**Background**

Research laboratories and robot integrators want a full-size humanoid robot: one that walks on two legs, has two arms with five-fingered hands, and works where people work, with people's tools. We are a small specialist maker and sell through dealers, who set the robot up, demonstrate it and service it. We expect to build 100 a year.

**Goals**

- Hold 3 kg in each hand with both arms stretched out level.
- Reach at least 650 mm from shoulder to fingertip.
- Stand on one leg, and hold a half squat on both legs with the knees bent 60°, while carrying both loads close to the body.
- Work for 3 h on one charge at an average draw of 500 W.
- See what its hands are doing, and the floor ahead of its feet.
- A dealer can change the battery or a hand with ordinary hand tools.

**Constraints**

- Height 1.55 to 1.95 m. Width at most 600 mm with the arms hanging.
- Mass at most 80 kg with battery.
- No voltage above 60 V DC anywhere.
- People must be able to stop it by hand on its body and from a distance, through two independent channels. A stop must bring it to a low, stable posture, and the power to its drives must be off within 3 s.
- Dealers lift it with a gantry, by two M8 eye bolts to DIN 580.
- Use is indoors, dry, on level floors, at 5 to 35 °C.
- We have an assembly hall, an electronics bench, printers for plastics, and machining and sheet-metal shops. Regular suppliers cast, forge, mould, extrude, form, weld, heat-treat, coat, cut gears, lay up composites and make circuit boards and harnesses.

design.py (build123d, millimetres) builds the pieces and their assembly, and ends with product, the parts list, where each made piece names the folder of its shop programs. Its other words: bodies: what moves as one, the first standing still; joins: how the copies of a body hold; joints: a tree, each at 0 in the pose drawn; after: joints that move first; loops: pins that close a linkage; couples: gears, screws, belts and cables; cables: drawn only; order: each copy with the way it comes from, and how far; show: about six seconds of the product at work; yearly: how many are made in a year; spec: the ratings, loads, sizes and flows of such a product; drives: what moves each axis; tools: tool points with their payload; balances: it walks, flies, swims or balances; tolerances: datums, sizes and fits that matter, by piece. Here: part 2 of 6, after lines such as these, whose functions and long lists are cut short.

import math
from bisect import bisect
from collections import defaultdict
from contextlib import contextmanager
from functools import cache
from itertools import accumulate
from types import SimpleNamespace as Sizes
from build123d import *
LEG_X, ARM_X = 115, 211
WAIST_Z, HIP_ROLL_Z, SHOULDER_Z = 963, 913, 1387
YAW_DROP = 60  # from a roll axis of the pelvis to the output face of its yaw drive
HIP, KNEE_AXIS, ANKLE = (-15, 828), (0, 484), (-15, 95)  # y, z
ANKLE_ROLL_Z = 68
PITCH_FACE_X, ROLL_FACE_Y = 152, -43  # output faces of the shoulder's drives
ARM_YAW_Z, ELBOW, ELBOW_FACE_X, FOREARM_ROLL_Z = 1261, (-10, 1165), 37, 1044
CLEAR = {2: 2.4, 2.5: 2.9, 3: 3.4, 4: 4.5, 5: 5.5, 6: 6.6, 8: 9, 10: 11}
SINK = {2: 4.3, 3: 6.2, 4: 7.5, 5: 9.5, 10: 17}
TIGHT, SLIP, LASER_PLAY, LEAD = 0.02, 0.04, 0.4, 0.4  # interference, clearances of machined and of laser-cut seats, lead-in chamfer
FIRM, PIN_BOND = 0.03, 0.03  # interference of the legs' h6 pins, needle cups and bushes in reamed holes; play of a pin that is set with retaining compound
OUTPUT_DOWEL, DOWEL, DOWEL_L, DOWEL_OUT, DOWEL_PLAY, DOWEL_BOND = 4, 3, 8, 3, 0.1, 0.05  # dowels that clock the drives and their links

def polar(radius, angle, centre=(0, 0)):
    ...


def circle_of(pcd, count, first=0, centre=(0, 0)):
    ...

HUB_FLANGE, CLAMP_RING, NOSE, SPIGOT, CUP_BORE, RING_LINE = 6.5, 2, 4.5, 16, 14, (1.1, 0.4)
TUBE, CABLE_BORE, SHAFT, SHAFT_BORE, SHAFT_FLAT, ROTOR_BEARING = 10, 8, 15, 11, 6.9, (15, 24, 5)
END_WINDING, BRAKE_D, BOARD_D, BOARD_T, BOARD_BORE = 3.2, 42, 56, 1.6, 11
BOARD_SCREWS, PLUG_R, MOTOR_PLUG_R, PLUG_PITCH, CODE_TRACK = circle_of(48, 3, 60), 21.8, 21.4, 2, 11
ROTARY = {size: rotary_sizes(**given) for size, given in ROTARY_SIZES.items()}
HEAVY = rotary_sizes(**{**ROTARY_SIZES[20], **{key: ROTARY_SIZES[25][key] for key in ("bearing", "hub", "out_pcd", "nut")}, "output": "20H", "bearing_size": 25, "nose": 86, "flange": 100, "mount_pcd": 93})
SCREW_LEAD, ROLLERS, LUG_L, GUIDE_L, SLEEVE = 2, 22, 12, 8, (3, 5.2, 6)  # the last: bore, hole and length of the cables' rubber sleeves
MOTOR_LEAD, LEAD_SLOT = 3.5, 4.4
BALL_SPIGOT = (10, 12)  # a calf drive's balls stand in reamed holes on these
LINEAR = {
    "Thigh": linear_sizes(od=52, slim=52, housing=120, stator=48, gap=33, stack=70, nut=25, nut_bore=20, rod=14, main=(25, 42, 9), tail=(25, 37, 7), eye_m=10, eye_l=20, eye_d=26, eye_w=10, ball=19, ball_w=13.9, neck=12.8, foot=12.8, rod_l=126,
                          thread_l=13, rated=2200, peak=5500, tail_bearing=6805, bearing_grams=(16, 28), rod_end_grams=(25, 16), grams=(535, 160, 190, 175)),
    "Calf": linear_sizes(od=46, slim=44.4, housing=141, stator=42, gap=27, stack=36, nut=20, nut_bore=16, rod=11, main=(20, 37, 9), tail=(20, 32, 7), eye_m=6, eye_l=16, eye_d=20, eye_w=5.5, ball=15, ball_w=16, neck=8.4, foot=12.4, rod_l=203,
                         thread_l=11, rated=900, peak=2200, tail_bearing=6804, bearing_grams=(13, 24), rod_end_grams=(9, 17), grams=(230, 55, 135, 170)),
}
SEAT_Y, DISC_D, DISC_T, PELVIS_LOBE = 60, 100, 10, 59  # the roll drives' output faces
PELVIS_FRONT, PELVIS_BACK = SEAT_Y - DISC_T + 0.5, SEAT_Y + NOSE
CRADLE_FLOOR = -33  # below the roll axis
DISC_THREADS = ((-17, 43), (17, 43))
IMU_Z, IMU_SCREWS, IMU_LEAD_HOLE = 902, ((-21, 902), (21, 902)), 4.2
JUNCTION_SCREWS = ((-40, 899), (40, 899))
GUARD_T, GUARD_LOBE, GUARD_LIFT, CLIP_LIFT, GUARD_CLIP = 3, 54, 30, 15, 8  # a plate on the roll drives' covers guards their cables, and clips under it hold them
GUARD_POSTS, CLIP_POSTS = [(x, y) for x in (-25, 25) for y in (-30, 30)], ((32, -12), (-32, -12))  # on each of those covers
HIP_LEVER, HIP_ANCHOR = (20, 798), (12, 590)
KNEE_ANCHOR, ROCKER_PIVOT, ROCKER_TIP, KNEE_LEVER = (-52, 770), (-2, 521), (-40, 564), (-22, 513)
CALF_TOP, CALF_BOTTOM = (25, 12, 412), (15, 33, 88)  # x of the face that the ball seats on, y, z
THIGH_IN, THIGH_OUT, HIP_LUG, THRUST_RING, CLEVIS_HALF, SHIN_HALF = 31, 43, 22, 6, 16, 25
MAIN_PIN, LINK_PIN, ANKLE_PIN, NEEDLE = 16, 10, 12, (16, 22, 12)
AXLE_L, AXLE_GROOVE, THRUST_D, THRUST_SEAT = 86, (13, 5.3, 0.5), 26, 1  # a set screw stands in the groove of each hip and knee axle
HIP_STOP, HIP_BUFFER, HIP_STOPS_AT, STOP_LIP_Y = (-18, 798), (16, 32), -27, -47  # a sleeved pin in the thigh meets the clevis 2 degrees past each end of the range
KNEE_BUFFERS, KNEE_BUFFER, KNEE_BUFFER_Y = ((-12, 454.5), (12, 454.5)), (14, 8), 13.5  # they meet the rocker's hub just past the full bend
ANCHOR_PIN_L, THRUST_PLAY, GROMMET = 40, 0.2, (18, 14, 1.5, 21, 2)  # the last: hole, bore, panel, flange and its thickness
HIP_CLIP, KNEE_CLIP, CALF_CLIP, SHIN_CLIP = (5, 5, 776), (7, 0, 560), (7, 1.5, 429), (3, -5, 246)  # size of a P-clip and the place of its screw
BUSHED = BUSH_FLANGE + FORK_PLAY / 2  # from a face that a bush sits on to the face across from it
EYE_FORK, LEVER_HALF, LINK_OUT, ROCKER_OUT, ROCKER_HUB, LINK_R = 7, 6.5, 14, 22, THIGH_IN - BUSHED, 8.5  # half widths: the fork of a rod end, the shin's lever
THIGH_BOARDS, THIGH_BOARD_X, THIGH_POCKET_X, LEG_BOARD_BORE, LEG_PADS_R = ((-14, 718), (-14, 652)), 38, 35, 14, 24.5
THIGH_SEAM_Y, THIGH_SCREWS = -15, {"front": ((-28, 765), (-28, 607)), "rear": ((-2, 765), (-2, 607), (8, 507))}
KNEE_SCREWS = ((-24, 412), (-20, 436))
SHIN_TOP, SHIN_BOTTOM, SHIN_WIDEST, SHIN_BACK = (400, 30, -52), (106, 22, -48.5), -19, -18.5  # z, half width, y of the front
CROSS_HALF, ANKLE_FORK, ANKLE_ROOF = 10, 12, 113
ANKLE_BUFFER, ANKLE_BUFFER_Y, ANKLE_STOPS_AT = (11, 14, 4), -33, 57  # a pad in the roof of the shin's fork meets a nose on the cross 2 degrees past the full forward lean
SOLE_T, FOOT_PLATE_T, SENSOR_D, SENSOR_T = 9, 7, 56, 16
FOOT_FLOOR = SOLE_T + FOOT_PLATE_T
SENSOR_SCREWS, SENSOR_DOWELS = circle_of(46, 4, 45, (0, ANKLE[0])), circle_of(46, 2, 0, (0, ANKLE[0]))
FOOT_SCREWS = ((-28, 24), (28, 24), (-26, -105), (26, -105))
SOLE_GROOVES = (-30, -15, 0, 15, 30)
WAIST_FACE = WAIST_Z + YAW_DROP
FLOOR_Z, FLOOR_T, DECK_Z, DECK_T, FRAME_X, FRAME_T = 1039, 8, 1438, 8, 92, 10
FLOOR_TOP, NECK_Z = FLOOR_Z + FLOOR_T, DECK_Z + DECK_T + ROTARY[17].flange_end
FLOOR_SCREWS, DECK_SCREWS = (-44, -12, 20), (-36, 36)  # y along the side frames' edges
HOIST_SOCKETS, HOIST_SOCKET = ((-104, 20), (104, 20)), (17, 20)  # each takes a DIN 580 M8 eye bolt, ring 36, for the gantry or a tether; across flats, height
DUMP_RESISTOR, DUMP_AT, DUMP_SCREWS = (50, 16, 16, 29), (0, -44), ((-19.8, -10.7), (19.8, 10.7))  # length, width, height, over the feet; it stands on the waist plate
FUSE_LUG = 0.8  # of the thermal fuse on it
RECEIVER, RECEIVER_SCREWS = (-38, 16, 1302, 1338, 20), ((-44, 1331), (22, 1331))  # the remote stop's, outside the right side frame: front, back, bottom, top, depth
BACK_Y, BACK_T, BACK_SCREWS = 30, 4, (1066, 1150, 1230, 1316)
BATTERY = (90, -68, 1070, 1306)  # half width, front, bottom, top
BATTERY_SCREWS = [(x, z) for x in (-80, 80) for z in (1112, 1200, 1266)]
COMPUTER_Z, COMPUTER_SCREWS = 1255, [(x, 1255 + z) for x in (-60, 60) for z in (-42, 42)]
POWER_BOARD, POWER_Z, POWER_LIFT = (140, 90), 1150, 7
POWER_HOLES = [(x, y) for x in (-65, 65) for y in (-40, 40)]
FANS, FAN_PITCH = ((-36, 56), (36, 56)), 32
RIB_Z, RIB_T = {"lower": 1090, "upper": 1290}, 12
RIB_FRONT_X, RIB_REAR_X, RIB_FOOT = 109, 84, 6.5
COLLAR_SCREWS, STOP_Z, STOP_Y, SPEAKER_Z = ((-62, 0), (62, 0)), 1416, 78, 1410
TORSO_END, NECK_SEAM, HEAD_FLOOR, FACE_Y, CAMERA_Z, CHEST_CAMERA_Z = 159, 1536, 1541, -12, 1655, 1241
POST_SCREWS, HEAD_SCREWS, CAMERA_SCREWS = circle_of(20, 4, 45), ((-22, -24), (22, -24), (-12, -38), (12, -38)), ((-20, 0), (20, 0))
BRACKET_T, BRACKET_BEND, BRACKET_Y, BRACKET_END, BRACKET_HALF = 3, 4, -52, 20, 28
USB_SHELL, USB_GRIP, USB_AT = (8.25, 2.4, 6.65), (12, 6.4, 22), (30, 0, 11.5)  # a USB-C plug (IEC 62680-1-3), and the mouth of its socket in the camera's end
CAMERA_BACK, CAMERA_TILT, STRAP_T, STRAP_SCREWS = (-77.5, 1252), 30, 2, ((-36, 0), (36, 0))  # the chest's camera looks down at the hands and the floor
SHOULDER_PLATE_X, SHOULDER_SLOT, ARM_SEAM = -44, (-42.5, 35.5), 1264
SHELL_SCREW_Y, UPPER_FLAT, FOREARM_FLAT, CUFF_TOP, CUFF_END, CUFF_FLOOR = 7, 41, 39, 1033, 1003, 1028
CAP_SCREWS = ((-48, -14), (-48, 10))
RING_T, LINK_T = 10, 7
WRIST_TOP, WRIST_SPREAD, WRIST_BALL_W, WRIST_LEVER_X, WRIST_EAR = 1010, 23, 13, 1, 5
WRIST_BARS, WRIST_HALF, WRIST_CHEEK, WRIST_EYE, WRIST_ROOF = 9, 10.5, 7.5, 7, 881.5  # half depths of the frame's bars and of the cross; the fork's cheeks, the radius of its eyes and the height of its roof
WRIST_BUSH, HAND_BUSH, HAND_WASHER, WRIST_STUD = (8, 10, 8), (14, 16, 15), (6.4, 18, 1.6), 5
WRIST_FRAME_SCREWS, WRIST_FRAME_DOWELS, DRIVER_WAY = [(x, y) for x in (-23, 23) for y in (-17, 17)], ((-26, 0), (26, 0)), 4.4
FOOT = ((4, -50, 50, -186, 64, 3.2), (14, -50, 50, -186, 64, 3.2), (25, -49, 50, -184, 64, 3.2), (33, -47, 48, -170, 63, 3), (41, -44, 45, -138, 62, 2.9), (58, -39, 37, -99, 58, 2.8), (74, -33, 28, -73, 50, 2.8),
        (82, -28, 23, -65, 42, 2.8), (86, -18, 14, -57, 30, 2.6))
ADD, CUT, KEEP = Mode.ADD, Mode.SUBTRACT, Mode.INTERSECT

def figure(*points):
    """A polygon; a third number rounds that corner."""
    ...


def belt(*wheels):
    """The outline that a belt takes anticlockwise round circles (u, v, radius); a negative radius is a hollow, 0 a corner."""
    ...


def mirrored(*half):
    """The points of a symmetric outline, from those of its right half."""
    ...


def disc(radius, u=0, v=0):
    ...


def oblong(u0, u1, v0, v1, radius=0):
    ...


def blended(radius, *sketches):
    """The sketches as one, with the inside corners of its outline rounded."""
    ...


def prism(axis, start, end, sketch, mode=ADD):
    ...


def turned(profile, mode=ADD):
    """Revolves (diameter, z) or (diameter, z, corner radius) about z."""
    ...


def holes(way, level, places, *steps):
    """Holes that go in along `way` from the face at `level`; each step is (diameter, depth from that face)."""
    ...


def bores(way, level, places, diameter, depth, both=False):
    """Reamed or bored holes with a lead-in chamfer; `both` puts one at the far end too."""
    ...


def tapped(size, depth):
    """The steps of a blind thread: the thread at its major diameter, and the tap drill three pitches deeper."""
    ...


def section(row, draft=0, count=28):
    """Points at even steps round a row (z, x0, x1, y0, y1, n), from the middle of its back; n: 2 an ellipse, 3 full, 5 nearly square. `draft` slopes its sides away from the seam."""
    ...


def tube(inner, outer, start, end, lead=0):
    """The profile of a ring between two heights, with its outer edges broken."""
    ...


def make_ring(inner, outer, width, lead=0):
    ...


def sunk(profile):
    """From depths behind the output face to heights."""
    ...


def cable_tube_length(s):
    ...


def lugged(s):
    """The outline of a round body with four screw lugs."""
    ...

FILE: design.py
def rear_cap_profile(s):
    return [(s.eye_m, s.eye_l), (s.eye_m + 7, s.eye_l), (s.eye_m + 7, s.eye_l + 2), (s.od - 9, s.rear - 7), (s.od - 9, s.rear - 3), (s.lug_d, s.rear - 3), (s.lug_d, s.rear), (s.stator - SLIP, s.rear), (s.stator - SLIP, s.rear + 1.6),
            (s.stator - 0.8, s.rear + 2), (s.stator - 5, s.rear + 2), (s.stator - 5, s.rear), (s.stator - 14, s.rear), (s.stator - 14, s.rear - 3), (s.eye_m, s.rear - 3)]


def make_rear_cap(s):
    with BuildPart() as cap:
        turned(rear_cap_profile(s))
        prism("z", s.eye_l, s.rear + 2, lugged(s), KEEP)
        holes("+z", s.rear - 3, s.lugs, (CLEAR[3], 3))
        holes("-z", s.rear + 2, [s.encoder_lead, s.motor_lead], (SLEEVE[1], 19))
        holes("-z", s.rear, s.board_screws, *tapped(2, 4.5))
    return cap.part


def bearing_bracket_profile(s):
    start, seat = s.rear + 2, s.tail[1]
    return [(s.stator - 5, start), (s.stator - SLIP, start), (s.stator - SLIP, start + 11), (s.stator - 0.8, start + 12), (seat + 0.6, start + 12), (seat, start + 11.7), (seat, start + 5), (seat - 3, start + 5),
            (seat - 3, start + 3), (s.stator - 5, start + 3)]


def make_bearing_bracket(s):
    with BuildPart() as bracket:
        turned(bearing_bracket_profile(s))
        prism("z", s.rear, s.stack_face, belt((s.motor_lead[0] + 0.3, 0, LEAD_SLOT / 2), (s.od, 0, LEAD_SLOT / 2)), CUT)  # the motor's lead passes the bearing in this
    return bracket.part


def front_cap_profile(s):
    main, room = s.main[1], s.nut + 9
    return [(room, s.front - 2), (main - SLIP - 2 * LEAD, s.front - 2), (main - SLIP, s.front - 2 + LEAD), (main - SLIP, s.front), (s.lug_d, s.front), (s.lug_d, s.front + 3), (room + 5, s.front + 3), (room + 5, s.front + 8),
            (s.guide + 5, s.end), (s.guide + SLIP, s.end), (s.guide + SLIP, s.end - GUIDE_L), (room, s.end - GUIDE_L)]


def make_front_cap(s):
    with BuildPart() as cap:
        turned(front_cap_profile(s))
        prism("z", s.front - 2, s.end, lugged(s), KEEP)
        holes("-z", s.front + 3, s.lugs, (CLEAR[3], 3))
    return cap.part


def rod_section(s, play=0):
    """The rod has two flats, on which the guide bush takes the screw's torque."""
    shape = (disc((s.rod + play) / 2) & oblong(-s.rod, s.rod, -(s.flats + play) / 2, (s.flats + play) / 2)).face()
    return shape.fillet_2d(1.6 + play / 2, shape.vertices().filter_by(lambda corner: abs(corner.Y) > 1))


def guide_bush_profile(s):
    return tube(s.flats - 1, s.guide, 0, GUIDE_L, 0.3)


def make_guide_bush(s):
    with BuildPart() as bush:
        turned(guide_bush_profile(s))
        prism("z", 0, GUIDE_L, rod_section(s, 2 * SLIP), CUT)
    return bush.part


def make_roller_nut(s):
    """The long nut of the inverted roller screw, which is the motor's shaft."""
    collar, end = s.front - 2 - s.main[2], s.front + 6
    with BuildPart() as nut:
        turned([(s.nut_bore, s.rear + 6), (s.nut, s.rear + 6), (s.nut, collar - 2), (s.nut + 4, collar - 2), (s.nut + 4, collar), (s.nut, collar), (s.nut, end), (s.nut_bore, end)])
    return nut.part


def make_roller_rod(s, length):
    """The rod with its caged rollers; z = 0 is its tip."""
    with BuildPart() as rod:
        prism("z", -length, ROLLERS - length, disc((s.nut_bore - 0.1) / 2))
        prism("z", ROLLERS - length, 0, rod_section(s))
        holes("-z", 0, [(0, 0)], (s.eye_m, s.thread_l + 3))
    return rod.part


def lock_nut_profile(s):
    return [(s.nut, s.front - 2), (s.nut + 4, s.front - 2), (s.nut + 7, s.front), (s.nut + 7, s.front + 6), (s.nut, s.front + 6)]


def make_lock_nut(s):
    with BuildPart() as nut:
        turned(lock_nut_profile(s))
        holes("-z", s.front + 6, circle_of(s.nut + 3.6, 2), (1.5, 3))  # for a face spanner
    return nut.part


def magnet_plug_profile(s):
    face, seat = s.rear + 3, s.nut_bore - 2 * SLIP
    return [(0, face + 2), (6.05, face + 2), (6.05, face), (s.nut - 1, face), (s.nut - 1, face + 3), (seat, face + 3), (seat, face + 6 - LEAD), (seat - 2 * LEAD, face + 6), (0, face + 6)]


def make_magnet_plug(s):
    with BuildPart() as plug:
        turned(magnet_plug_profile(s))
    return plug.part


def make_sensor_board(s):
    with BuildPart() as board:
        turned([(0, s.rear), (s.stator - 5.2, s.rear), (s.stator - 5.2, s.rear + 1.2), (5, s.rear + 1.2), (5, s.rear + 2.2), (0, s.rear + 2.2)])
        holes("+z", s.rear, [s.motor_lead], (SLEEVE[1] + 1, 1.2))
        holes("+z", s.rear, s.board_screws, (CLEAR[2], 1.2))
    return board.part


def ball_of(diameter, width, neck, foot, bore, spigot=None):
    """A rod end's ball with its two spacers; they are slim where the eye tilts, and seat on a wide foot. A spigot (diameter, length) stands on -x."""
    end = width / 2
    with BuildPart() as ball:
        Sphere(diameter / 2, rotation=(0, 90, 0))
        revolve(figure(*mirrored((end, 0), (end, foot / 2), (end - 0.6, foot / 2), (end - 1.5, neck / 2))), Axis.X)
        prism("x", -end, end, disc(diameter), KEEP)
        if spigot:
            r, tip = spigot[0] / 2, -end - spigot[1]
            revolve(figure((-end, 0), (-end, r), (tip + LEAD, r), (tip, r - LEAD), (tip, 0)), Axis.X)
        if bore:
            holes("+x", -2 * width, [(0, 0)], (bore + SLIP, 4 * width))
    return ball.part


def make_rod_end_ball(s, spigot=None):
    return ball_of(s.ball, s.ball_w, s.neck, s.foot, s.eye_m, spigot)


def make_rod_end_eye(s):
    """The ball's centre is the origin, its pin lies along x, and the stud points to +z."""
    root = s.eye_d / 2 + 1
    with BuildPart() as eye:
        prism("x", -s.eye_w / 2, s.eye_w / 2, belt((0, 0, s.eye_d / 2), (s.eye_m / 2 + 1, root, 0), (-s.eye_m / 2 - 1, root, 0)))
        turned([(0, root - 2), (s.eye_m - 1, root - 2), (s.eye_m, root + 0.5), (s.eye_m, s.eye_l + s.thread_l), (0, s.eye_l + s.thread_l)])
        Sphere(s.ball / 2 + 0.05, rotation=(0, 90, 0), mode=CUT)
    return eye.part


# Bought servo cylinder of the wrist: its eyes' pins lie along x; its driver sits on +y, with two keyed sockets for supply and bus, in and out
WRIST_CASE = Sizes(d=29, start=14, end=102, rod=5, eye_d=13, eye_w=3.5, ball=10, neck=4.4, foot=7.4, driver=(20, 52), sockets=((-5, 17.2), (5, 17.2)))


def make_wrist_cylinder():
    s = WRIST_CASE
    with BuildPart() as case:
        prism("x", -s.eye_w / 2, s.eye_w / 2, belt((0, 0, s.eye_d / 2), (3.5, s.start, 0), (-3.5, s.start, 0)))
        turned([(0, s.start), (s.d - 2, s.start), (s.d, s.start + 1), (s.d, s.end - 1), (s.d - 2, s.end), (11, s.end), (11, s.end + 16), (s.rod + 0.1, s.end + 16), (s.rod + 0.1, 50), (0, 50)])
        prism("y", 9, 20, oblong(-10.5, 10.5, *s.driver, 1))
        for x, y in s.sockets:
            prism("z", s.driver[1] - 4, s.driver[1], Pos(x, y) * figure((-4.3, -1.8), (4.3, -1.8), (4.3, 0.6), (3.1, 1.8), (-4.3, 1.8)), CUT)
        Sphere(s.ball / 2 + 0.05, rotation=(0, 90, 0), mode=CUT)
    return case.part


def make_wrist_rod():
    s = WRIST_CASE
    with BuildPart() as rod:
        prism("x", -s.eye_w / 2, s.eye_w / 2, belt((0, 0, s.eye_d / 2), (1.7, 11, 0), (-1.7, 11, 0)))
        turned([(0, 10), (3.5, 10), (s.rod, 14), (s.rod, 84), (0, 84)])
        Sphere(s.ball / 2 + 0.05, rotation=(0, 90, 0), mode=CUT)
    return rod.part


def make_wrist_ball():
    """A solid ball stud, M5, with a socket for a key."""
    with BuildPart() as stud:
        add(ball_of(WRIST_CASE.ball, WRIST_BALL_W, WRIST_CASE.neck, WRIST_CASE.foot, 0, (WRIST_STUD, WRIST_STUD)))
        prism("x", WRIST_BALL_W / 2 - 3, WRIST_BALL_W / 2, figure(*circle_of(3 / math.cos(math.pi / 6), 6)), CUT)
    return stud.part


def make_rotor(s):
    with BuildPart() as magnets:
        turned(sunk(tube(s.rotor_bore, s.gap - 1.2, s.stack_face + 0.8, s.stack_face + s.stack - 0.5)))
    return magnets.part


def make_screw_rotor(s):
    with BuildPart() as magnets:
        turned(tube(s.nut + SLIP, s.gap - 1.2, s.stack_face, s.stack_face + s.stack))
    return magnets.part


def make_insert(size):
    with BuildPart() as insert:
        turned(tube(size, size + 1, -4, 0))
    return insert.part


def make_cable_tube(s):
    return make_ring(CABLE_BORE, TUBE, cable_tube_length(s))


# ---------------------------------------------------------------- pelvis and legs

LARGE, MEDIUM, SMALL, THIGH_DRIVE, CALF_DRIVE = ROTARY[25], ROTARY[20], ROTARY[17], LINEAR["Thigh"], LINEAR["Calf"]
SEATS = ((0, WAIST_Z), (LEG_X, HIP_ROLL_Z), (-LEG_X, HIP_ROLL_Z))


def turn(points, angle, centre=(0, 0)):
    """A hole pattern turned about its middle and moved to a centre."""
    c, s = math.cos(math.radians(angle)), math.sin(math.radians(angle))
    return [(centre[0] + u * c - v * s, centre[1] + u * s + v * c) for u, v in points]


def dowel_holes(way, level, places, size, depth=DOWEL_OUT + 1.5):
    holes(way, level, places, (size + DOWEL_PLAY, depth))


def make_pelvis():
    lobe = (*SEATS[1], PELVIS_LOBE)
    lugs = [wheel for a in (-15, 15, 45, 75) for wheel in ((*polar(64.4, a - 7.5, SEATS[1]), -5.2), (*polar(57.5, a, SEATS[1]), 5), (*polar(64.4, a + 7.5, SEATS[1]), -5.2), lobe)]
    web = belt(*mirrored((17, 825, -70), lobe, *lugs[:-2], (119, 1084, -110), (*SEATS[0], PELVIS_LOBE)))
    with BuildPart() as pelvis:
        prism("y", PELVIS_FRONT, PELVIS_BACK, web)
        holes("+y", PELVIS_FRONT, SEATS, (DISC_D + 1, DISC_T))
        bores("-y", PELVIS_BACK, SEATS, LARGE.od + SLIP, NOSE)
        holes("-y", PELVIS_BACK, [p for seat in SEATS for p in turn(LARGE.mounts, 0, seat)], (LARGE.mount_m, 20))
        dowel_holes("-y", PELVIS_BACK, [p for seat in SEATS for p in turn([LARGE.mount_dowel], -90 if seat[0] else 90, seat)], DOWEL)
        holes("+y", PELVIS_FRONT, [*IMU_SCREWS, *JUNCTION_SCREWS], (3, 20))
        holes("+y", PELVIS_FRONT, [(0, IMU_Z - 1.5)], (IMU_LEAD_HOLE, 20))
        for side in (1, -1):  # seats for cable ties
            prism("y", PELVIS_FRONT, PELVIS_FRONT + 1.5, belt((side * 68, 969, 3.2), (side * 64, 961, 3.2)), CUT)
            prism("y", PELVIS_FRONT, PELVIS_FRONT + 1.5, belt((side * 50, 906, 3.2), (side * 50, 914, 3.2)), CUT)
    return pelvis.part


GUARD_Y, GUARD_SCREWS = SEAT_Y + LARGE.length + GUARD_LIFT, [p for seat in SEATS for p in turn(GUARD_POSTS, 90, seat)]


def make_pelvis_guard():
    with BuildPart() as guard:
        prism("y", GUARD_Y, GUARD_Y + GUARD_T, belt(*mirrored((17, 826, -70), (*SEATS[1], GUARD_LOBE), (119, 1084, -114), (*SEATS[0], GUARD_LOBE))))
        holes("+y", GUARD_Y, GUARD_SCREWS, (CLEAR[4] + 0.3, GUARD_T))
    return guard.part


def make_yaw_cradle():
    """Joins a roll drive's output to a yaw drive; the origin is where their axes cross."""
    foot, face, rim = HEAVY.flange_end - YAW_DROP, SEAT_Y - DISC_T, DISC_D / 2
    with BuildPart() as cradle:
        prism("z", foot, 0, belt((0, 0, rim), (rim, face, 0), (-rim, face, 0)))
        prism("x", -rim, rim, figure((-54, foot + 9), (-24, foot + 16, 40), (34, 0), (34, 5), (-54, 5)), CUT)
        prism("z", CRADLE_FLOOR, 0, belt((0, 0, 39.6), (33.5, face - 9.5, 9.5), (-33.5, face - 9.5, 9.5)), CUT)
        prism("y", face, SEAT_Y, disc(rim))
        bores("+z", foot, [(0, 0)], HEAVY.nose + SLIP, CRADLE_FLOOR - foot)
        holes("+z", foot, HEAVY.mounts, *tapped(3, 7))
        bores("-y", SEAT_Y, [(0, 0)], SPIGOT, DISC_T)
        holes("-y", SEAT_Y, LARGE.outputs, (CLEAR[5], DISC_T))
        holes("-y", SEAT_Y, DISC_THREADS, (3, DISC_T))
        dowel_holes("-y", SEAT_Y, [(0, LARGE.out_pcd / 2)], OUTPUT_DOWEL, DISC_T)
        dowel_holes("+z", foot, [(0, HEAVY.mount_pcd / 2)], DOWEL)
    return cradle.part


def axle_bore(half, axis):
    """The bore of a hip or knee axle, with a seat for a thrust ring at each end."""
    holes("-x", half, [axis], (MAIN_PIN, 2 * half))
    for way, level in (("-x", half), ("+x", -half)):
        holes(way, level, [axis], (THRUST_D + SLIP, THRUST_SEAT))


def make_hip_clevis():
    top = HIP_ROLL_Z - YAW_DROP
    under, screws, rim = top - 8, turn(HEAVY.outputs, 90), HEAVY.hub / 2 + 1
    stop = turn([(HIP_STOP[0] - HIP[0], HIP_STOP[1] - HIP[1])], -HIP_STOPS_AT, HIP)[0]
    with BuildPart() as clevis:
        prism("z", under, top, belt((0, 0, rim), (CLEVIS_HALF, rim, 0), (-CLEVIS_HALF, rim, 0), (0, 0, rim), (-19, STOP_LIP_Y + 2, 2), (19, STOP_LIP_Y + 2, 2)))
        prism("x", -CLEVIS_HALF, CLEVIS_HALF, belt((-34, under, 0), (-30, 825, 4), (*HIP, 15), (*stop, -HIP_BUFFER[0] / 2), (*HIP_LEVER, 11), (rim - 10, 812, 10), (rim, under, 0)))
        prism("x", -21, 21, figure((-34, 823), (-29, 823), (-29, under, 3.2), (-25, under), (-25, under + 1), (-34, under + 1)))  # front wall
        prism("y", -40, 40, oblong(-EYE_FORK, EYE_FORK, 780, HIP[1] - 15.5), CUT)
        prism("z", 780, HIP[1] - 15.5, oblong(-9.6, 9.6, -50, HIP_LEVER[0] - 11, 3.2), CUT)  # room for the rod end's nut
        dowel_holes("-z", top, [(HEAVY.out_pcd / 2, 0)], OUTPUT_DOWEL, top - under)
        bores("-z", top, [(0, 0)], SPIGOT, 5)
        holes("+z", 780, screws, (SINK[4], top - 4 - 780), (CLEAR[4], 80))
        axle_bore(CLEVIS_HALF, HIP)
        holes("-y", 35, [(0, HIP[1])], (7, 32), (5, 35 - HIP[0]))  # for the set screw on the pin
        bores("-x", CLEVIS_HALF, [HIP_LEVER], LINK_PIN - FIRM, 2 * CLEVIS_HALF)
    return clevis.part


def thrust_ring_profile():
    end, bore = THRUST_RING - THRUST_PLAY / 2, MAIN_PIN + SLIP
    return [(bore, -THRUST_SEAT), *tube(bore, THRUST_D, -THRUST_SEAT, end, LEAD)[1:-1], (bore + 2 * LEAD, end), (bore, end - LEAD)]


def make_thrust_ring():
    with BuildPart() as ring:
        turned(thrust_ring_profile())
    return ring.part


def axle_profile(stock=0):
    """`stock` is left on the diameter for grinding."""
    return tube(0, MAIN_PIN + stock, -AXLE_L / 2, AXLE_L / 2, 0.6 + stock / 2)


def make_leg_axle():
    floor, width, corner = AXLE_GROOVE
    with BuildPart() as axle:
        turned(axle_profile())
        turned([(floor, -width / 2, corner), (MAIN_PIN + 1, -width / 2), (MAIN_PIN + 1, width / 2), (floor, width / 2, corner)], CUT)
    return axle.part


def make_thigh_frame():
    side = belt((*HIP, 16.5), (-51.8, 811, -24), (*KNEE_ANCHOR, 12), (-48, 630, 10), (*KNEE_AXIS, 18), (78, 560, -60), (*HIP_ANCHOR, 11), (22, 640, 10), (22, 745, 10))
    upper, lower, posts = KNEE_ANCHOR[1], HIP_ANCHOR[1], [p for centre in THIGH_BOARDS for p in turn(BOARD_SCREWS, 0, centre)]
    with BuildPart() as frame:
        prism("x", -THIGH_OUT, THIGH_OUT, side)
        prism("y", -70, 40, figure(*mirrored((THIGH_IN, upper + 11, 8.2), (THIGH_IN, 804, 8.2), (HIP_LUG, 812), (HIP_LUG, 860))), CUT)
        prism("y", -70, 40, oblong(-THIGH_IN, THIGH_IN, lower + 11, upper - 11, 8.2), CUT)
        prism("y", -70, 40, oblong(-THIGH_IN, THIGH_IN, 440, lower - 11, 8.2), CUT)
        prism("y", -25, 40, oblong(-THIGH_IN, THIGH_IN, upper - 20, upper + 20), CUT)  # the bridges between the walls anchor the two drives
        prism("y", -70, -37, oblong(-EYE_FORK, EYE_FORK, upper - 20, upper + 20), CUT)
        prism("y", -70, -20, oblong(-THIGH_IN, THIGH_IN, lower - 20, lower + 20), CUT)
        prism("y", -3, 40, oblong(-EYE_FORK, EYE_FORK, lower - 20, lower + 20), CUT)
        for hand, way in ((1, "-x"), (-1, "+x")):
            prism("x", *sorted((hand * THIGH_POCKET_X, hand * THIGH_OUT)), oblong(-51, 24, 618, 752, 10), CUT)
            for post in posts:
                prism("x", *sorted((hand * THIGH_POCKET_X, hand * THIGH_BOARD_X)), disc(3.2, *post))
            holes(way, hand * THIGH_BOARD_X, posts, (3, THIGH_BOARD_X - THIGH_IN))
            holes(way, hand * THIGH_OUT, [KNEE_ANCHOR, HIP_ANCHOR], (LINK_PIN + 1, THIGH_OUT - ANCHOR_PIN_L / 2))
            holes(way, hand * THIGH_OUT, [p for half in THIGH_SCREWS.values() for p in half], *tapped(3, 6.5))
            holes(way, hand * THIGH_OUT, [HIP_CLIP[1:], KNEE_CLIP[1:]], *tapped(4, 7))
            holes(way, hand * THIGH_POCKET_X, [THIGH_BOARDS[hand > 0]], (GROMMET[3] + 6, THIGH_POCKET_X - THIGH_IN - GROMMET[2]), (GROMMET[0], THIGH_POCKET_X - THIGH_IN))  # a motor's plugs pass this
        bores("-x", THIGH_OUT, [HIP, KNEE_AXIS], NEEDLE[1] - FIRM, 2 * THIGH_OUT, both=True)
        bores("-x", THIGH_OUT, [ROCKER_PIVOT, HIP_STOP], LINK_PIN - FIRM, 2 * THIGH_OUT)
        holes("-x", THIGH_OUT, [KNEE_ANCHOR, HIP_ANCHOR], (LINK_PIN - FIRM, 2 * THIGH_OUT))
    return frame.part


ROCKER_L, KNEE_LINK_L = math.dist(ROCKER_PIVOT, ROCKER_TIP), math.dist(KNEE_LEVER, ROCKER_TIP)


def make_knee_rocker():
    hub, ear = ROCKER_HUB, LINK_OUT + BUSHED
    with BuildPart() as rocker:
        prism("x", -ROCKER_OUT, ROCKER_OUT, belt((0, 0, 9), (0, ROCKER_L, 9)))
        prism("x", -hub, hub, disc(9))
        prism("y", -9, 9, oblong(-ear, ear, 9, ROCKER_L + 20, 3.2), CUT)
        bores("-x", hub, [(0, 0)], LINK_PIN + 2, 2 * hub, both=True)
        bores("-x", ROCKER_OUT, [(0, ROCKER_L)], LINK_PIN + 2, 2 * ROCKER_OUT)
    return rocker.part


def make_knee_link():
    with BuildPart() as link:
        prism("x", -LINK_OUT, LINK_OUT, belt((0, 0, LINK_R), (0, KNEE_LINK_L, LINK_R)))
        prism("y", -LINK_R, LINK_R, oblong(-LEVER_HALF - BUSHED, LEVER_HALF + BUSHED, -20, 28, 3.2), CUT)
        prism("y", -LINK_R, LINK_R, oblong(-EYE_FORK, EYE_FORK, KNEE_LINK_L - 16, KNEE_LINK_L + 20, 3.2), CUT)
        bores("-x", LINK_OUT, [(0, 0), (0, KNEE_LINK_L)], LINK_PIN - FIRM, 2 * LINK_OUT)
    return link.part


def shin_front(z):
    """Half width, y of the widest line and y of the crest of the shin's half-elliptic front."""
    t = (z - SHIN_BOTTOM[0]) / (SHIN_TOP[0] - SHIN_BOTTOM[0])
    return SHIN_BOTTOM[1] + t * (SHIN_TOP[1] - SHIN_BOTTOM[1]), SHIN_WIDEST, SHIN_BOTTOM[2] + t * (SHIN_TOP[2] - SHIN_BOTTOM[2])


def shin_section(z):
    half, middle, crest = shin_front(z)
    nose = Edge.make_ellipse(half, middle - crest, Plane((0, middle, z)), 180, 360)
    return Face(Wire([nose, *Wire.make_polygon([(half, middle, z), (half, 40, z), (-half, 40, z), (-half, middle, z)], close=False).edges()]))

def make_shin():
    knee_end, boss = SHIN_TOP[0], CALF_TOP[1:]
    side = belt((*KNEE_AXIS, 17), (-35, 404, 10), (-45.5, 275, 10), (-45.5, 210, 10), (-30, 110, 10), (*ANKLE, 12), (SHIN_BACK + 14, 125, -14), (SHIN_BACK + 14, 380, -14), (*boss, 10), (52, 456, -40))
    with BuildPart() as shin:
        loft([shin_section(ANKLE[1] - 15), shin_section(KNEE_LEVER[1])], ruled=True)
        prism("x", -40, 40, side, KEEP)  # this leaves the two flat facets on the front
        for hand in (1, -1):
            prism("x", *sorted((hand * SHIN_HALF, hand * 40)), figure((-60, knee_end), (SHIN_BACK, knee_end), (SHIN_BACK, 370), (40, 370), (40, 520), (-60, 520)), CUT)
        prism("x", -LEVER_HALF, LEVER_HALF, belt((*KNEE_LEVER, 9.5), (-42, 482, -22), (-12, 455, 10), (*KNEE_AXIS, 17)))
        prism("y", -60, 10, oblong(-CROSS_HALF - BUSHED, CROSS_HALF + BUSHED, 60, ANKLE_ROOF, 5.5), CUT)
        prism("y", -34, 10, oblong(-17, 17, 253, 372, 8), CUT)  # pockets in the back
        prism("y", -34, 10, oblong(-13, 13, 135, 239, 8), CUT)
        axle_bore(SHIN_HALF, KNEE_AXIS)
        bores("-x", SHIN_HALF, [boss], BALL_SPIGOT[0] + TIGHT, 2 * SHIN_HALF, both=True)
        holes("-y", 20, KNEE_BUFFERS, (KNEE_BUFFER[0] + SLIP, 20 - KNEE_BUFFER_Y + KNEE_BUFFER[1]))
        holes("-y", 30, [(0, KNEE_AXIS[1])], (5, 30))  # for the set screw on the pin
        holes("-y", SHIN_BACK, [SHIN_CLIP[1:]], *tapped(4, 7))
        bores("-x", LEVER_HALF, [KNEE_LEVER], LINK_PIN + 2, 2 * LEVER_HALF, both=True)
        holes("+x", -SHIN_HALF, [ANKLE], (ANKLE_PIN + 2, 2 * SHIN_HALF))
        for way, level in (("-x", SHIN_HALF), ("+x", -SHIN_HALF)):
            holes(way, level, KNEE_SCREWS, *tapped(3, 7))
            holes(way, level, [CALF_CLIP[1:]], *tapped(4, 7))
    return shin.part


def make_ankle_cross():
    (y, z), face = ANKLE, ANKLE_ROOF - ANKLE_BUFFER[2] - ANKLE[1]
    heel, tip = turn([(-4, face), (-24, face)], ANKLE_STOPS_AT, ANKLE)  # the nose that the shin leans on
    side = belt((y, z, 10), (*heel, 0), (*tip, 0), (y - ANKLE_FORK - 3.2, tip[1] - 3.2, -3.2), (y - ANKLE_FORK, 50, 0), (y + ANKLE_FORK, 50, 0), (y + ANKLE_FORK, z - 14, 0))
    with BuildPart() as cross:
        prism("x", -CROSS_HALF, CROSS_HALF, side)
        prism("y", -50, 10, belt((0, ANKLE_ROLL_Z, CROSS_HALF), (CROSS_HALF, 110, 0), (-CROSS_HALF, 110, 0)), KEEP)
        bores("-x", CROSS_HALF, [ANKLE], ANKLE_PIN - FIRM, 2 * CROSS_HALF)
        bores("+y", y - ANKLE_FORK, [(0, ANKLE_ROLL_Z)], ANKLE_PIN + 2, 2 * ANKLE_FORK, both=True)
    return cross.part


def make_ankle_buffer():
    width, length, height = ANKLE_BUFFER
    with BuildPart() as pad:
        prism("z", -height, 0, oblong(-width / 2, width / 2, -length / 2, length / 2, 1))
    return pad.part


def make_ankle_bracket():
    (half, *boss), base, front, back = CALF_BOTTOM, FOOT_FLOOR + SENSOR_T, ANKLE[0] - ANKLE_FORK - BUSHED, ANKLE[0] + ANKLE_FORK + BUSHED
    with BuildPart() as bracket:
        prism("z", base, base + 8, disc(SENSOR_D / 2 + 1, 0, ANKLE[0]))
        prism("x", -half, half, disc(6.8, *boss))
        prism("x", -ANKLE_FORK, ANKLE_FORK, belt((front - 9, base + 8, 0), (18, base + 8, 0), (16, 52, 8), (*boss, 8.5), (10, 92, -12), (back, 80, 0), (back - 5.5, 59, -5.5), (front + 5.5, 59, -5.5), (front, 80, 0), (front - 9, 80, 0)))
        prism("y", front - 9, front, oblong(-20, 20, ANKLE_ROLL_Z, 90) - disc(ANKLE_FORK, 0, ANKLE_ROLL_Z), CUT)  # this ear rolls under the cross's nose
        holes("-z", base + 8, SENSOR_SCREWS, (CLEAR[4], 8))
        bores("+y", front - 9, [(0, ANKLE_ROLL_Z)], ANKLE_PIN - FIRM, 80)
        bores("+x", -half, [boss], BALL_SPIGOT[0] + TIGHT, 2 * half, both=True)
        dowel_holes("-z", base + 8, SENSOR_DOWELS, DOWEL, 8)
    return bracket.part


def make_foot_plate():
    with BuildPart() as plate:
        prism("z", SOLE_T, FOOT_FLOOR, belt((0, -150, 28), (21, -105, 24), (21, -10, 24), (19, 32, 18), (-19, 32, 18), (-21, -10, 24), (-21, -105, 24)))
        prism("z", SOLE_T + 3, FOOT_FLOOR, oblong(-15, 15, -160, -55, 10), CUT)
        holes("+z", SOLE_T, SENSOR_SCREWS, (SINK[4], 4.2), (CLEAR[4], FOOT_PLATE_T))
        holes("+z", SOLE_T, FOOT_SCREWS, (SINK[3], 3.2), (CLEAR[3], FOOT_PLATE_T))
        dowel_holes("+z", SOLE_T, SENSOR_DOWELS, DOWEL, FOOT_PLATE_T)
    return plate.part


def make_force_sensor():
    with BuildPart() as sensor:
        with Locations((0, ANKLE[0], FOOT_FLOOR)):
            add(make_ring(12, SENSOR_D, SENSOR_T, 0.5))
        holes("+z", FOOT_FLOOR, SENSOR_SCREWS, (4, SENSOR_T))
        holes("+z", FOOT_FLOOR, SENSOR_DOWELS, (DOWEL - TIGHT, SENSOR_T))
    return sensor.part


def sole_outline():
    ring = section((0, *FOOT[0][1:]))
    return Face(Wire([Edge.make_spline(ring, periodic=True, parameters=list(range(len(ring) + 1)))]))


def make_sole():
    with BuildPart() as sole:
        prism("z", 0, SOLE_T, sole_outline())
        for x in SOLE_GROOVES:
            prism("y", -200, 80, figure((x - 2.6, 0), (x + 2.6, 0), (x + 1.4, 3), (x - 1.4, 3)), CUT)
        holes("+z", 0, [*SENSOR_SCREWS, *FOOT_SCREWS], (8, SOLE_T))  # the foot comes apart through these
    return sole.part


# ---------------------------------------------------------------- torso and head

def waist_spacer_profile():
    return [(SPIGOT + 2 * LEAD, WAIST_FACE), (HEAVY.hub, WAIST_FACE), (HEAVY.hub + 1, WAIST_FACE + 0.5), (HEAVY.hub + 1, FLOOR_Z), (24 - SLIP, FLOOR_Z), (24 - SLIP, FLOOR_Z + 3), (23, FLOOR_Z + 3.5), (SPIGOT, FLOOR_Z + 3.5), (SPIGOT, WAIST_FACE + LEAD)]


def make_waist_spacer():
    with BuildPart() as spacer:
        turned(waist_spacer_profile())
        holes("-z", FLOOR_Z, turn(HEAVY.outputs, 90), (CLEAR[4], FLOOR_Z - WAIST_FACE))
        dowel_holes("+z", WAIST_FACE, [(HEAVY.out_pcd / 2, 0)], OUTPUT_DOWEL, FLOOR_Z - WAIST_FACE)
        holes("-z", FLOOR_Z, [(-HEAVY.out_pcd / 2, 0)], (OUTPUT_DOWEL - TIGHT, FLOOR_Z - WAIST_FACE))
    return spacer.part


def edge_screws(rows):
    return [(side * (FRAME_X + FRAME_T / 2), v) for side in (1, -1) for v in rows]


DUMP_FEET = turn(DUMP_SCREWS, 0, DUMP_AT)
FAN_SCREWS = [p for fan in FANS for p in circle_of(FAN_PITCH * math.sqrt(2), 4, 45, fan)]


def fan_guard():
    """Four slots between spokes, too narrow for a finger."""
    spokes = [belt((*polar(20, a), 3), (*polar(-20, a), 3)) for a in (45, 135)]
    return [slot.fillet_2d(2, slot.vertices()) for slot in (Rot(0, 0, 45) * (disc(18.5) - disc(10.5)).face()).cut(*spokes).faces()]


def make_waist_plate():
    edge = FRAME_X + FRAME_T + 1
    with BuildPart() as plate:
        prism("z", FLOOR_Z, FLOOR_TOP, figure(*mirrored((70, -78, 30), (edge, -58, 8), (edge, 40, 8), (76, 80, 20))))
        for side in (1, -1):
            prism("z", FLOOR_Z, FLOOR_TOP, oblong(*sorted((side * 42, side * 80)), -52, 16, 10), CUT)
        holes("+z", FLOOR_Z, [(0, 0)], (24 + LASER_PLAY, FLOOR_T))
        holes("+z", FLOOR_Z, [(0, 58)], (24, FLOOR_T))
        for fan in FANS:
            for slot in fan_guard():
                prism("z", FLOOR_Z, FLOOR_TOP, Pos(fan) * slot, CUT)
        holes("+z", FLOOR_Z, turn(HEAVY.outputs, 90), (CLEAR[4], FLOOR_T))
        dowel_holes("+z", FLOOR_Z, [(-HEAVY.out_pcd / 2, 0)], OUTPUT_DOWEL, FLOOR_T)
        holes("+z", FLOOR_Z, edge_screws(FLOOR_SCREWS), (CLEAR[5], FLOOR_T))
        holes("+z", FLOOR_Z, [*FAN_SCREWS, *DUMP_FEET], (3, FLOOR_T))
    return plate.part


def make_side_frame():
    half = FRAME_T / 2
    with BuildPart() as frame:
        prism("x", -half, half, figure((-56, FLOOR_TOP), (BACK_Y, FLOOR_TOP), (BACK_Y, 1340, 12), (50, 1356, 10), (50, DECK_Z), (-50, DECK_Z), (-56, 1300, 40)))
        for low, high in ((1070, 1146), (1156, 1232), (1242, 1322)):
            prism("x", -half, half, oblong(-42, 13, low, high, 12), CUT)
        holes("+x", -half, [(0, SHOULDER_Z)], (MEDIUM.od + LASER_PLAY, FRAME_T))
        holes("+x", -half, turn(MEDIUM.mounts, 0, (0, SHOULDER_Z)), (CLEAR[3], FRAME_T))
        dowel_holes("+x", -half, [(0, SHOULDER_Z - MEDIUM.mount_pcd / 2)], DOWEL, FRAME_T)
        holes("+x", -half, RECEIVER_SCREWS, (3, FRAME_T))
        holes("+z", FLOOR_TOP, [(0, y) for y in FLOOR_SCREWS], *tapped(5, 10))
        holes("-z", DECK_Z, [(0, y) for y in DECK_SCREWS], *tapped(5, 10))
        holes("-y", BACK_Y, [(0, z) for z in BACK_SCREWS], *tapped(4, 9.5))
    return frame.part


def make_deck():
    edge = HOIST_SOCKETS[1][0] + 10
    with BuildPart() as deck:
        prism("z", DECK_Z, DECK_Z + DECK_T, oblong(-edge, edge, -45, 45, 12))
        holes("+z", DECK_Z, [(0, 0)], (SMALL.od + LASER_PLAY, DECK_T))
        holes("+z", DECK_Z, turn(SMALL.mounts, 90), (3, DECK_T))
        holes("+z", DECK_Z, edge_screws(DECK_SCREWS), (CLEAR[5], DECK_T))
        holes("+z", DECK_Z, COLLAR_SCREWS, (CLEAR[3], DECK_T))
        holes("+z", DECK_Z, HOIST_SOCKETS, (8, DECK_T))
        dowel_holes("+z", DECK_Z, [(-SMALL.mount_pcd / 2, 0)], DOWEL, DECK_T)
    return deck.part


POWER_SCREWS = [(x, POWER_Z + y) for x, y in POWER_HOLES]


def rib_screws(x):
    return [(side * x, z) for z in RIB_Z.values() for side in (1, -1)]


def make_back_plate():
    edge = FRAME_X + FRAME_T
    ears = [p for z in RIB_Z.values() for p in ((edge, z - 9, 2), (115, z - 7, 3), (115, z + 7, 3), (edge, z + 9, 2))]
    with BuildPart() as plate:
        prism("y", BACK_Y, BACK_Y + BACK_T, figure(*mirrored((12, 1082, 8), (16, 1058, 3), (edge, 1058, 3), *ears, (edge, 1325, 3))))
        for half, low, high in ((64, 1122, 1180), (46, 1225, 1285)):  # the lower window lies under the main fuse's blades
            prism("y", BACK_Y, BACK_Y + BACK_T, oblong(-half, half, low, high, 10), CUT)
        holes("+y", BACK_Y, edge_screws(BACK_SCREWS), (CLEAR[4], BACK_T))
        holes("+y", BACK_Y, BATTERY_SCREWS, (CLEAR[5], BACK_T))
        holes("+y", BACK_Y, rib_screws(RIB_FRONT_X), (CLEAR[3], BACK_T))
        holes("+y", BACK_Y, [*rib_screws(RIB_REAR_X), *COMPUTER_SCREWS, *POWER_SCREWS], (3, BACK_T))
    return plate.part


SLEEVE_L = PITCH_FACE_X - MEDIUM.flange_end - FRAME_X - FRAME_T


def shoulder_sleeve_profile():
    bore = MEDIUM.od + SLIP
    return [(bore + 2 * LEAD, 0), *tube(bore, MEDIUM.flange, 0, SLEEVE_L, LEAD)[1:-1], (bore + 2 * LEAD, SLEEVE_L), (bore, SLEEVE_L - LEAD), (bore, LEAD)]


def make_shoulder_sleeve():
    with BuildPart() as sleeve:
        turned(shoulder_sleeve_profile())
        holes("+z", 0, MEDIUM.mounts, *tapped(3, 7.5))
        holes("-z", SLEEVE_L, MEDIUM.mounts, *tapped(3, 7.5))
        holes("+z", 0, [MEDIUM.mount_dowel], (DOWEL + DOWEL_BOND, DOWEL_L - DOWEL_OUT))
        dowel_holes("-z", SLEEVE_L, [MEDIUM.mount_dowel], DOWEL)
    return sleeve.part


def make_battery():
    half, front, bottom, top = BATTERY
    with BuildPart() as pack:
        prism("y", front, BACK_Y, oblong(-half, half, bottom, top, 8))
        chamfer(pack.edges().group_by(Axis.Y)[0], 4)
        prism("z", top, top + 12, oblong(-18, 18, 4, 22, 4))  # its socket
        holes("-y", BACK_Y, BATTERY_SCREWS, (5, 10))
    return pack.part


def make_computer():
    face = BACK_Y + BACK_T
    with BuildPart() as computer:
        prism("y", face, face + 3, oblong(-65, 65, COMPUTER_Z - 48, COMPUTER_Z + 48, 4))
        prism("y", face + 3, face + 24, oblong(-54, 54, COMPUTER_Z - 48, COMPUTER_Z + 48, 4))
        for x in range(-48, 49, 8):
            prism("y", face + 24, face + 42, oblong(x - 1, x + 1, COMPUTER_Z - 46, COMPUTER_Z + 46))
        holes("+y", face, COMPUTER_SCREWS, (CLEAR[3], 3))
    return computer.part


def make_power_board():
    with BuildPart() as board:
        prism("z", 0, BOARD_T, oblong(-POWER_BOARD[0] / 2, POWER_BOARD[0] / 2, -POWER_BOARD[1] / 2, POWER_BOARD[1] / 2))
        holes("+z", 0, POWER_HOLES, (3.2, BOARD_T))
    return board.part


def make_dump_resistor():
    length, width, height, feet = DUMP_RESISTOR
    with BuildPart() as resistor:
        prism("x", -length / 2, length / 2, figure((-width / 2 + 1, 0), (width / 2 - 1, 0), (width / 2 - 1, height, 4), (-width / 2 + 1, height, 4)))
        for x, y in DUMP_SCREWS:
            prism("z", 0, 2.5, oblong(x - 5, x + 5, *sorted((0, math.copysign(feet / 2, y))), 1))
        prism("x", -length / 2 - 10, length / 2 + 10, disc(1, 0, height / 2))
        holes("+z", 0, DUMP_SCREWS, (CLEAR[3], 2.5))
    return resistor.part


def make_thermal_fuse():
    """Its lug lies under a screw of the dump resistor, at the origin, and its barrel along the resistor's flank."""
    with BuildPart() as fuse:
        prism("z", 0, FUSE_LUG, oblong(-3.5, 18, -3.5, 3.5, 1.5))
        prism("x", 5.5, 18, disc(2.5, 1.2, 2.5))
        holes("+z", 0, [(0, 0)], (CLEAR[3], FUSE_LUG))
    return fuse.part


def make_stop_receiver():
    """It lies on x = 0, with its antenna under its plastic lid."""
    front, back, low, high, depth = RECEIVER
    with BuildPart() as unit:
        prism("x", -3, 0, belt(*((*p, 4) for p in RECEIVER_SCREWS)))
        prism("x", -depth, 0, oblong(front, back, low, high, 3))
        holes("-x", 0, RECEIVER_SCREWS, (CLEAR[3], 3))
        prism("y", back - 5, back, figure((-14, low + 4), (-8, low + 4), (-8, low + 18), (-12, low + 18), (-14, low + 16)), CUT)  # its keyed socket
    return unit.part


def make_fan():
    with BuildPart() as fan:
        prism("z", 0, 10, oblong(-20, 20, -20, 20, 3))
        holes("+z", 0, [(0, 0)], (38, 10))
        holes("+z", 0, circle_of(FAN_PITCH * math.sqrt(2), 4, 45), (CLEAR[3], 10))
        prism("z", 0, 9, disc(10))
        for angle in (0, 120, 240):
            prism("z", 0, 1.5, belt((0, 0, 1), (*polar(19, angle), 0.9)))
        for angle in range(0, 360, 60):
            prism("z", 2.5, 8.5, belt((*polar(9, angle), 0.5), (*polar(17.5, angle + 30), 0.6)))
    return fan.part


def flanged_box(face, way, half_x, low, high, depth, screws, ear):
    """A bought unit in a box on the face y = `face`, with a screw through each ear."""
    with BuildPart() as unit:
        prism("y", *sorted((face, face + way * ear)), oblong(screws[0][0] - 4, screws[1][0] + 4, screws[0][1] - 4, screws[0][1] + 4, 2))
        prism("y", *sorted((face, face + way * depth)), oblong(-half_x, half_x, low, high, 2))
        holes("+y", face - 10, screws, (CLEAR[3], 20))
    return unit.part


def make_inertial_sensor():
    return flanged_box(PELVIS_FRONT, -1, 17, IMU_Z - 10, IMU_Z + 10, 12, IMU_SCREWS, 3)


def make_junction_box():
    with BuildPart() as box:
        add(flanged_box(PELVIS_BACK, 1, 36, 895, 903, 10, JUNCTION_SCREWS, 3))
        prism("y", PELVIS_BACK + 10, PELVIS_BACK + 70, oblong(-36, 36, 895, 915, 2))
    return box.part


def usb_outline(width, height, play=0):
    return belt(*((side * (width - height) / 2, USB_AT[2], (height + play) / 2) for side in (1, -1)))


def make_camera():
    """A depth camera; z = 0 is its back, with two M3 threads. Its USB-C socket is in the end toward +x."""
    with BuildPart() as camera:
        prism("z", 0, 18, oblong(-30, 30, -10, 10, 8))
        holes("-z", 18, [(-20, 0), (0, 0), (20, 0)], (8, 0.6))
        holes("+z", 0, CAMERA_SCREWS, (3, 5))
        prism("x", USB_AT[0] - USB_SHELL[2], USB_AT[0], usb_outline(*USB_SHELL[:2]), CUT)
    return camera.part


def make_camera_plug():
    with BuildPart() as plug:
        prism("x", USB_AT[0] - USB_SHELL[2], USB_AT[0] + 0.2, usb_outline(*USB_SHELL[:2]))
        prism("x", USB_AT[0] + 0.2, USB_AT[0] + USB_GRIP[2], usb_outline(*USB_GRIP[:2]))
    return plug.part


def make_speaker():
    with BuildPart() as speaker:
        turned([(0, 1.5), (22, 0), (28, 0), (28, 3), (18, 5), (18, 8), (0, 8)])
    return speaker.part


def make_stop_button():
    """For a panel hole of 22.3 (IEC 60947-5-1); z = 0 is the panel's face."""
    with BuildPart() as button:
        turned([(0, -28), (22, -28), (22, 0), (29, 0), (29, 9), (22, 9), (22, 15), (40, 17), (40, 22, 3), (24, 28, 10), (0, 28)])
    return button.part


def make_power_button():
    """For a panel hole of 16.2; z = 0 is the panel's face."""
    with BuildPart() as button:
        turned([(0, -26), (14, -26), (14, -15), (16, -15), (16, 0), (18, 0), (18, 1.2), (16.4, 2), (12, 2), (12, 2.3), (0, 2.3)])
        for x in (-4, 0, 4):
            prism("z", -33, -26, oblong(x - 0.25, x + 0.25, -1.4, 1.4))
    return button.part


def make_panel_socket(contacts, pin):
    """For a panel hole of 16.2; z = 0 is the panel's face."""
    with BuildPart() as socket:
        turned([(0, -20), (13, -20), (13, -12), (16, -12), (16, 0), (19, 0), (19, 2.5), (13.2, 2.5), (13.2, -8), (11, -8), (11, 0), (0, 0)])
        holes("-z", 0, circle_of(6, contacts), (pin, 8))
    return socket.part


def make_panel_nut():
    with BuildPart() as nut:
        prism("z", 0, 3, figure(*circle_of(18 / math.cos(math.pi / 6), 6)))
        holes("+z", 0, [(0, 0)], (16, 3))
    return nut.part


def make_camera_strap():
    with BuildPart() as strap:
        prism("z", 0, STRAP_T, belt(*((*p, 5) for p in STRAP_SCREWS)))
        holes("+z", 0, [*CAMERA_SCREWS, *STRAP_SCREWS], (CLEAR[3], STRAP_T))
    return strap.part


def neck_post_profile():
    return [(SPIGOT + 2 * LEAD, NECK_Z), (46, NECK_Z), (46, NECK_Z + 7), (27, NECK_Z + 7), (27, HEAD_FLOOR - LEAD), (27 - 2 * LEAD, HEAD_FLOOR), (12, HEAD_FLOOR), (12, NECK_Z + 4), (SPIGOT, NECK_Z + 4), (SPIGOT, NECK_Z + LEAD)]


def make_neck_post():
    with BuildPart() as post:
        turned(neck_post_profile())
        holes("+z", NECK_Z, turn(SMALL.outputs, 90), (CLEAR[4], 7))
        dowel_holes("+z", NECK_Z, [(SMALL.out_pcd / 2, 0)], OUTPUT_DOWEL, 7)
        holes("-z", HEAD_FLOOR, POST_SCREWS, *tapped(3, 7))
    return post.part


def make_head_bracket():
    t, r, back, top = BRACKET_T, BRACKET_BEND, BRACKET_Y, CAMERA_Z + 10
    with BuildPart() as bracket:
        prism("x", -BRACKET_HALF, BRACKET_HALF, figure((BRACKET_END, HEAD_FLOOR), (BRACKET_END, HEAD_FLOOR + t), (back + t, HEAD_FLOOR + t, r), (back + t, top), (back, top), (back, HEAD_FLOOR, r + t)))
        holes("+z", HEAD_FLOOR, [(0, 0)], (12, t))
        holes("+z", HEAD_FLOOR, [*POST_SCREWS, *HEAD_SCREWS], (CLEAR[3], t))
        holes("+y", back, turn(CAMERA_SCREWS, 0, (0, CAMERA_Z)), (CLEAR[3], t))
    return bracket.part


# ---------------------------------------------------------------- arms

def make_shoulder_cradle():
    """Joins the pitch drive's output to the roll drive; the origin is where their axes cross."""
    face, front = PITCH_FACE_X - ARM_X, ROLL_FACE_Y + MEDIUM.flange_end
    with BuildPart() as cradle:
        prism("x", face, SHOULDER_PLATE_X, figure((front, -29), (29, -29, 12), (29, 29, 12), (front, 29)))
        prism("y", front, front + RING_T, blended(6, disc(MEDIUM.flange / 2), oblong(face, -20, -29, 29)))
        prism("y", 0, 40, oblong(face + 4, -40, -3.6, 3.6, 3.2), CUT)  # the cable's groove
        bores("+y", front, [(0, 0)], MEDIUM.od + SLIP, RING_T)
        holes("+y", front, MEDIUM.mounts, *tapped(3, 7))
        bores("+x", face, [(0, 0)], SPIGOT, SHOULDER_PLATE_X - face)
        holes("+x", face, turn(MEDIUM.outputs, 90), (CLEAR[4], SHOULDER_PLATE_X - face))
        dowel_holes("+x", face, [(-MEDIUM.out_pcd / 2, 0)], OUTPUT_DOWEL)
        dowel_holes("+y", front, [(-MEDIUM.mount_pcd / 2, 0)], DOWEL)
        holes("-z", 29, CAP_SCREWS, *tapped(3, 7))
        holes("+z", -29, CAP_SCREWS, *tapped(3, 7))
    return cradle.part


def shell_screws(z):
    return [(-SHELL_SCREW_Y, z), (SHELL_SCREW_Y, z)]


UPPER_RING, FOREARM_RING = ARM_YAW_Z + SMALL.flange_end, FOREARM_ROLL_Z + SMALL.flange_end


def make_upper_arm_link():
    front, top, r = ROLL_FACE_Y - LINK_T, UPPER_RING + RING_T, SMALL.flange / 2
    with BuildPart() as link:
        prism("z", UPPER_RING, top, belt((22, -r, 0), (UPPER_FLAT - 5, -11, 5), (UPPER_FLAT - 5, 11, 5), (0, 0, r), (5 - UPPER_FLAT, 11, 5), (5 - UPPER_FLAT, -11, 5), (-22, -r, 0)))
        prism("x", -22, 22, figure((-27, top), (-27, 1339), (front, 1339), (-r, 1296, 30), (-r, top)))
        prism("y", front, ROLL_FACE_Y, blended(10, disc(29, 0, SHOULDER_Z), oblong(-22, 22, 1339, SHOULDER_Z)))
        bores("+z", UPPER_RING, [(0, 0)], SMALL.od + SLIP, 1339 - UPPER_RING)
        holes("+z", UPPER_RING, turn(SMALL.mounts, 90), *tapped(3, 7))
        bores("-y", ROLL_FACE_Y, [(0, SHOULDER_Z)], SPIGOT, LINK_T)
        holes("+y", front, turn(MEDIUM.outputs, 90, (0, SHOULDER_Z)), (SINK[4], 4), (CLEAR[4], LINK_T))
        dowel_holes("+y", front, [(MEDIUM.out_pcd / 2, SHOULDER_Z)], OUTPUT_DOWEL, LINK_T)
        dowel_holes("+z", UPPER_RING, [(SMALL.mount_pcd / 2, 0)], DOWEL)
        holes("+x", -UPPER_FLAT, shell_screws(top - 5), (3, 10))
        holes("-x", UPPER_FLAT, shell_screws(top - 5), (3, 10))
    return link.part


def make_elbow_link():
    out, under = ELBOW_FACE_X + LINK_T, ARM_YAW_Z - 11
    with BuildPart() as link:
        prism("x", 0, out, belt((*ELBOW, 23.5), (15, 1215, 12), (24, under - 7, -10), (14, under, 0), (-14, under, 0), (-14, under - 7, 0), (-28, 1210, -24)))
        prism("y", -50, 50, figure((-5, 1130), (ELBOW_FACE_X, 1130), (ELBOW_FACE_X, 1226, 20), (28, under, 9.5), (-5, under)), CUT)
        prism("z", under, ARM_YAW_Z, blended(10, disc(24), oblong(-out, out, -14, 14)))
        bores("-z", ARM_YAW_Z, [(0, 0)], SPIGOT, 11)
        holes("-z", ARM_YAW_Z, turn(SMALL.outputs, 90), (CLEAR[4], 11))
        bores("+x", ELBOW_FACE_X, [ELBOW], SPIGOT, LINK_T)
        holes("-x", out, turn(SMALL.outputs, 0, ELBOW), (SINK[4], 4), (CLEAR[4], LINK_T))
        dowel_holes("-x", out, [polar(SMALL.out_pcd / 2, 90, ELBOW)], OUTPUT_DOWEL, LINK_T)
        dowel_holes("-z", ARM_YAW_Z, [(SMALL.out_pcd / 2, 0)], OUTPUT_DOWEL)
        holes("+x", -out, shell_screws(under + 5.5), *tapped(3, 7))
        holes("-x", out, shell_screws(under + 5.5), *tapped(3, 7))
    return link.part


def make_forearm_link():
    seat, r, top = ELBOW_FACE_X - SMALL.flange_end, SMALL.flange / 2, FOREARM_RING + RING_T
    plan = belt((0, 0, r), (5 - FOREARM_FLAT, 11, 5), (5 - FOREARM_FLAT, -11, 5), (0, 0, r), (FOREARM_FLAT - 5, -11, 5), (FOREARM_FLAT - 5, 11, 5))
    with BuildPart() as link:
        prism("z", FOREARM_RING, 1122, plan)
        prism("z", top, 1122, oblong(-50, seat - RING_T, -50, 50), CUT)
        for side in (1, -1):
            prism("x", 0, 50, oblong(*sorted((side * 33, side * 60)), top, 1150, 3.2), CUT)
        prism("x", seat - RING_T, seat, belt((*ELBOW, r), (-33, 1122, 0), (33, 1122, 0)))
        bores("+z", FOREARM_RING, [(0, 0)], SMALL.od + SLIP, FOREARM_ROLL_Z + SMALL.length + 0.7 - FOREARM_RING)
        holes("+z", FOREARM_RING, turn(SMALL.mounts, 90), *tapped(3, 7))
        bores("-x", seat, [ELBOW], SMALL.od + SLIP, RING_T)
        holes("-x", seat, turn(SMALL.mounts, 0, ELBOW), *tapped(3, 7))
        dowel_holes("-x", seat, [polar(SMALL.mount_pcd / 2, 90, ELBOW)], DOWEL)
        dowel_holes("+z", FOREARM_RING, [(SMALL.mount_pcd / 2, 0)], DOWEL)
        holes("+x", -FOREARM_FLAT, shell_screws(top - 5), (3, 8))
        holes("-x", FOREARM_FLAT, shell_screws(top - 5), (3, 8))
    return link.part


def cuff_profile():
    top = FOREARM_ROLL_Z
    return [(SPIGOT + 2 * LEAD, top), (65, top), (66, top - 0.5), (66, CUFF_TOP), (80, CUFF_TOP), (81, CUFF_TOP - 0.5), (72, CUFF_END + 0.5), (71, CUFF_END), (68, CUFF_END), (68, CUFF_FLOOR), (24, CUFF_FLOOR), (24, top - 4),
            (SPIGOT, top - 4), (SPIGOT, top - LEAD)]


def make_cuff():
    with BuildPart() as cuff:
        turned(cuff_profile())
        holes("+z", CUFF_FLOOR, turn(SMALL.outputs, 90), (SINK[4], 9), (CLEAR[4], 16))
        holes("+z", CUFF_FLOOR, WRIST_FRAME_SCREWS, (4, FOREARM_ROLL_Z - CUFF_FLOOR))
        dowel_holes("+z", CUFF_FLOOR, [(SMALL.out_pcd / 2, 0)], OUTPUT_DOWEL, FOREARM_ROLL_Z - CUFF_FLOOR)
        dowel_holes("+z", CUFF_FLOOR, WRIST_FRAME_DOWELS, DOWEL, FOREARM_ROLL_Z - CUFF_FLOOR)
    return cuff.part


WRIST_SEAT, WRIST_FORK, HAND_POST_HALF = WRIST_SPREAD - WRIST_BALL_W / 2, WRIST_HALF + 0.1, WRIST_HALF - 0.3
EAR_LAND, POST_BEVEL = 5.2, 1.2  # the hand's post keeps flat sides so far above its ears' axis, so that a cutter clears the corner; its edges are bevelled to pass the fork and the screws' counterbores
HAND_BACK, HAND_FACE = (WRIST_LEVER_X + side * HAND_BUSH[2] / 2 for side in (-1, 1))
JOURNAL_START, JOURNAL_END = HAND_BACK - 0.1, HAND_FACE + 0.1
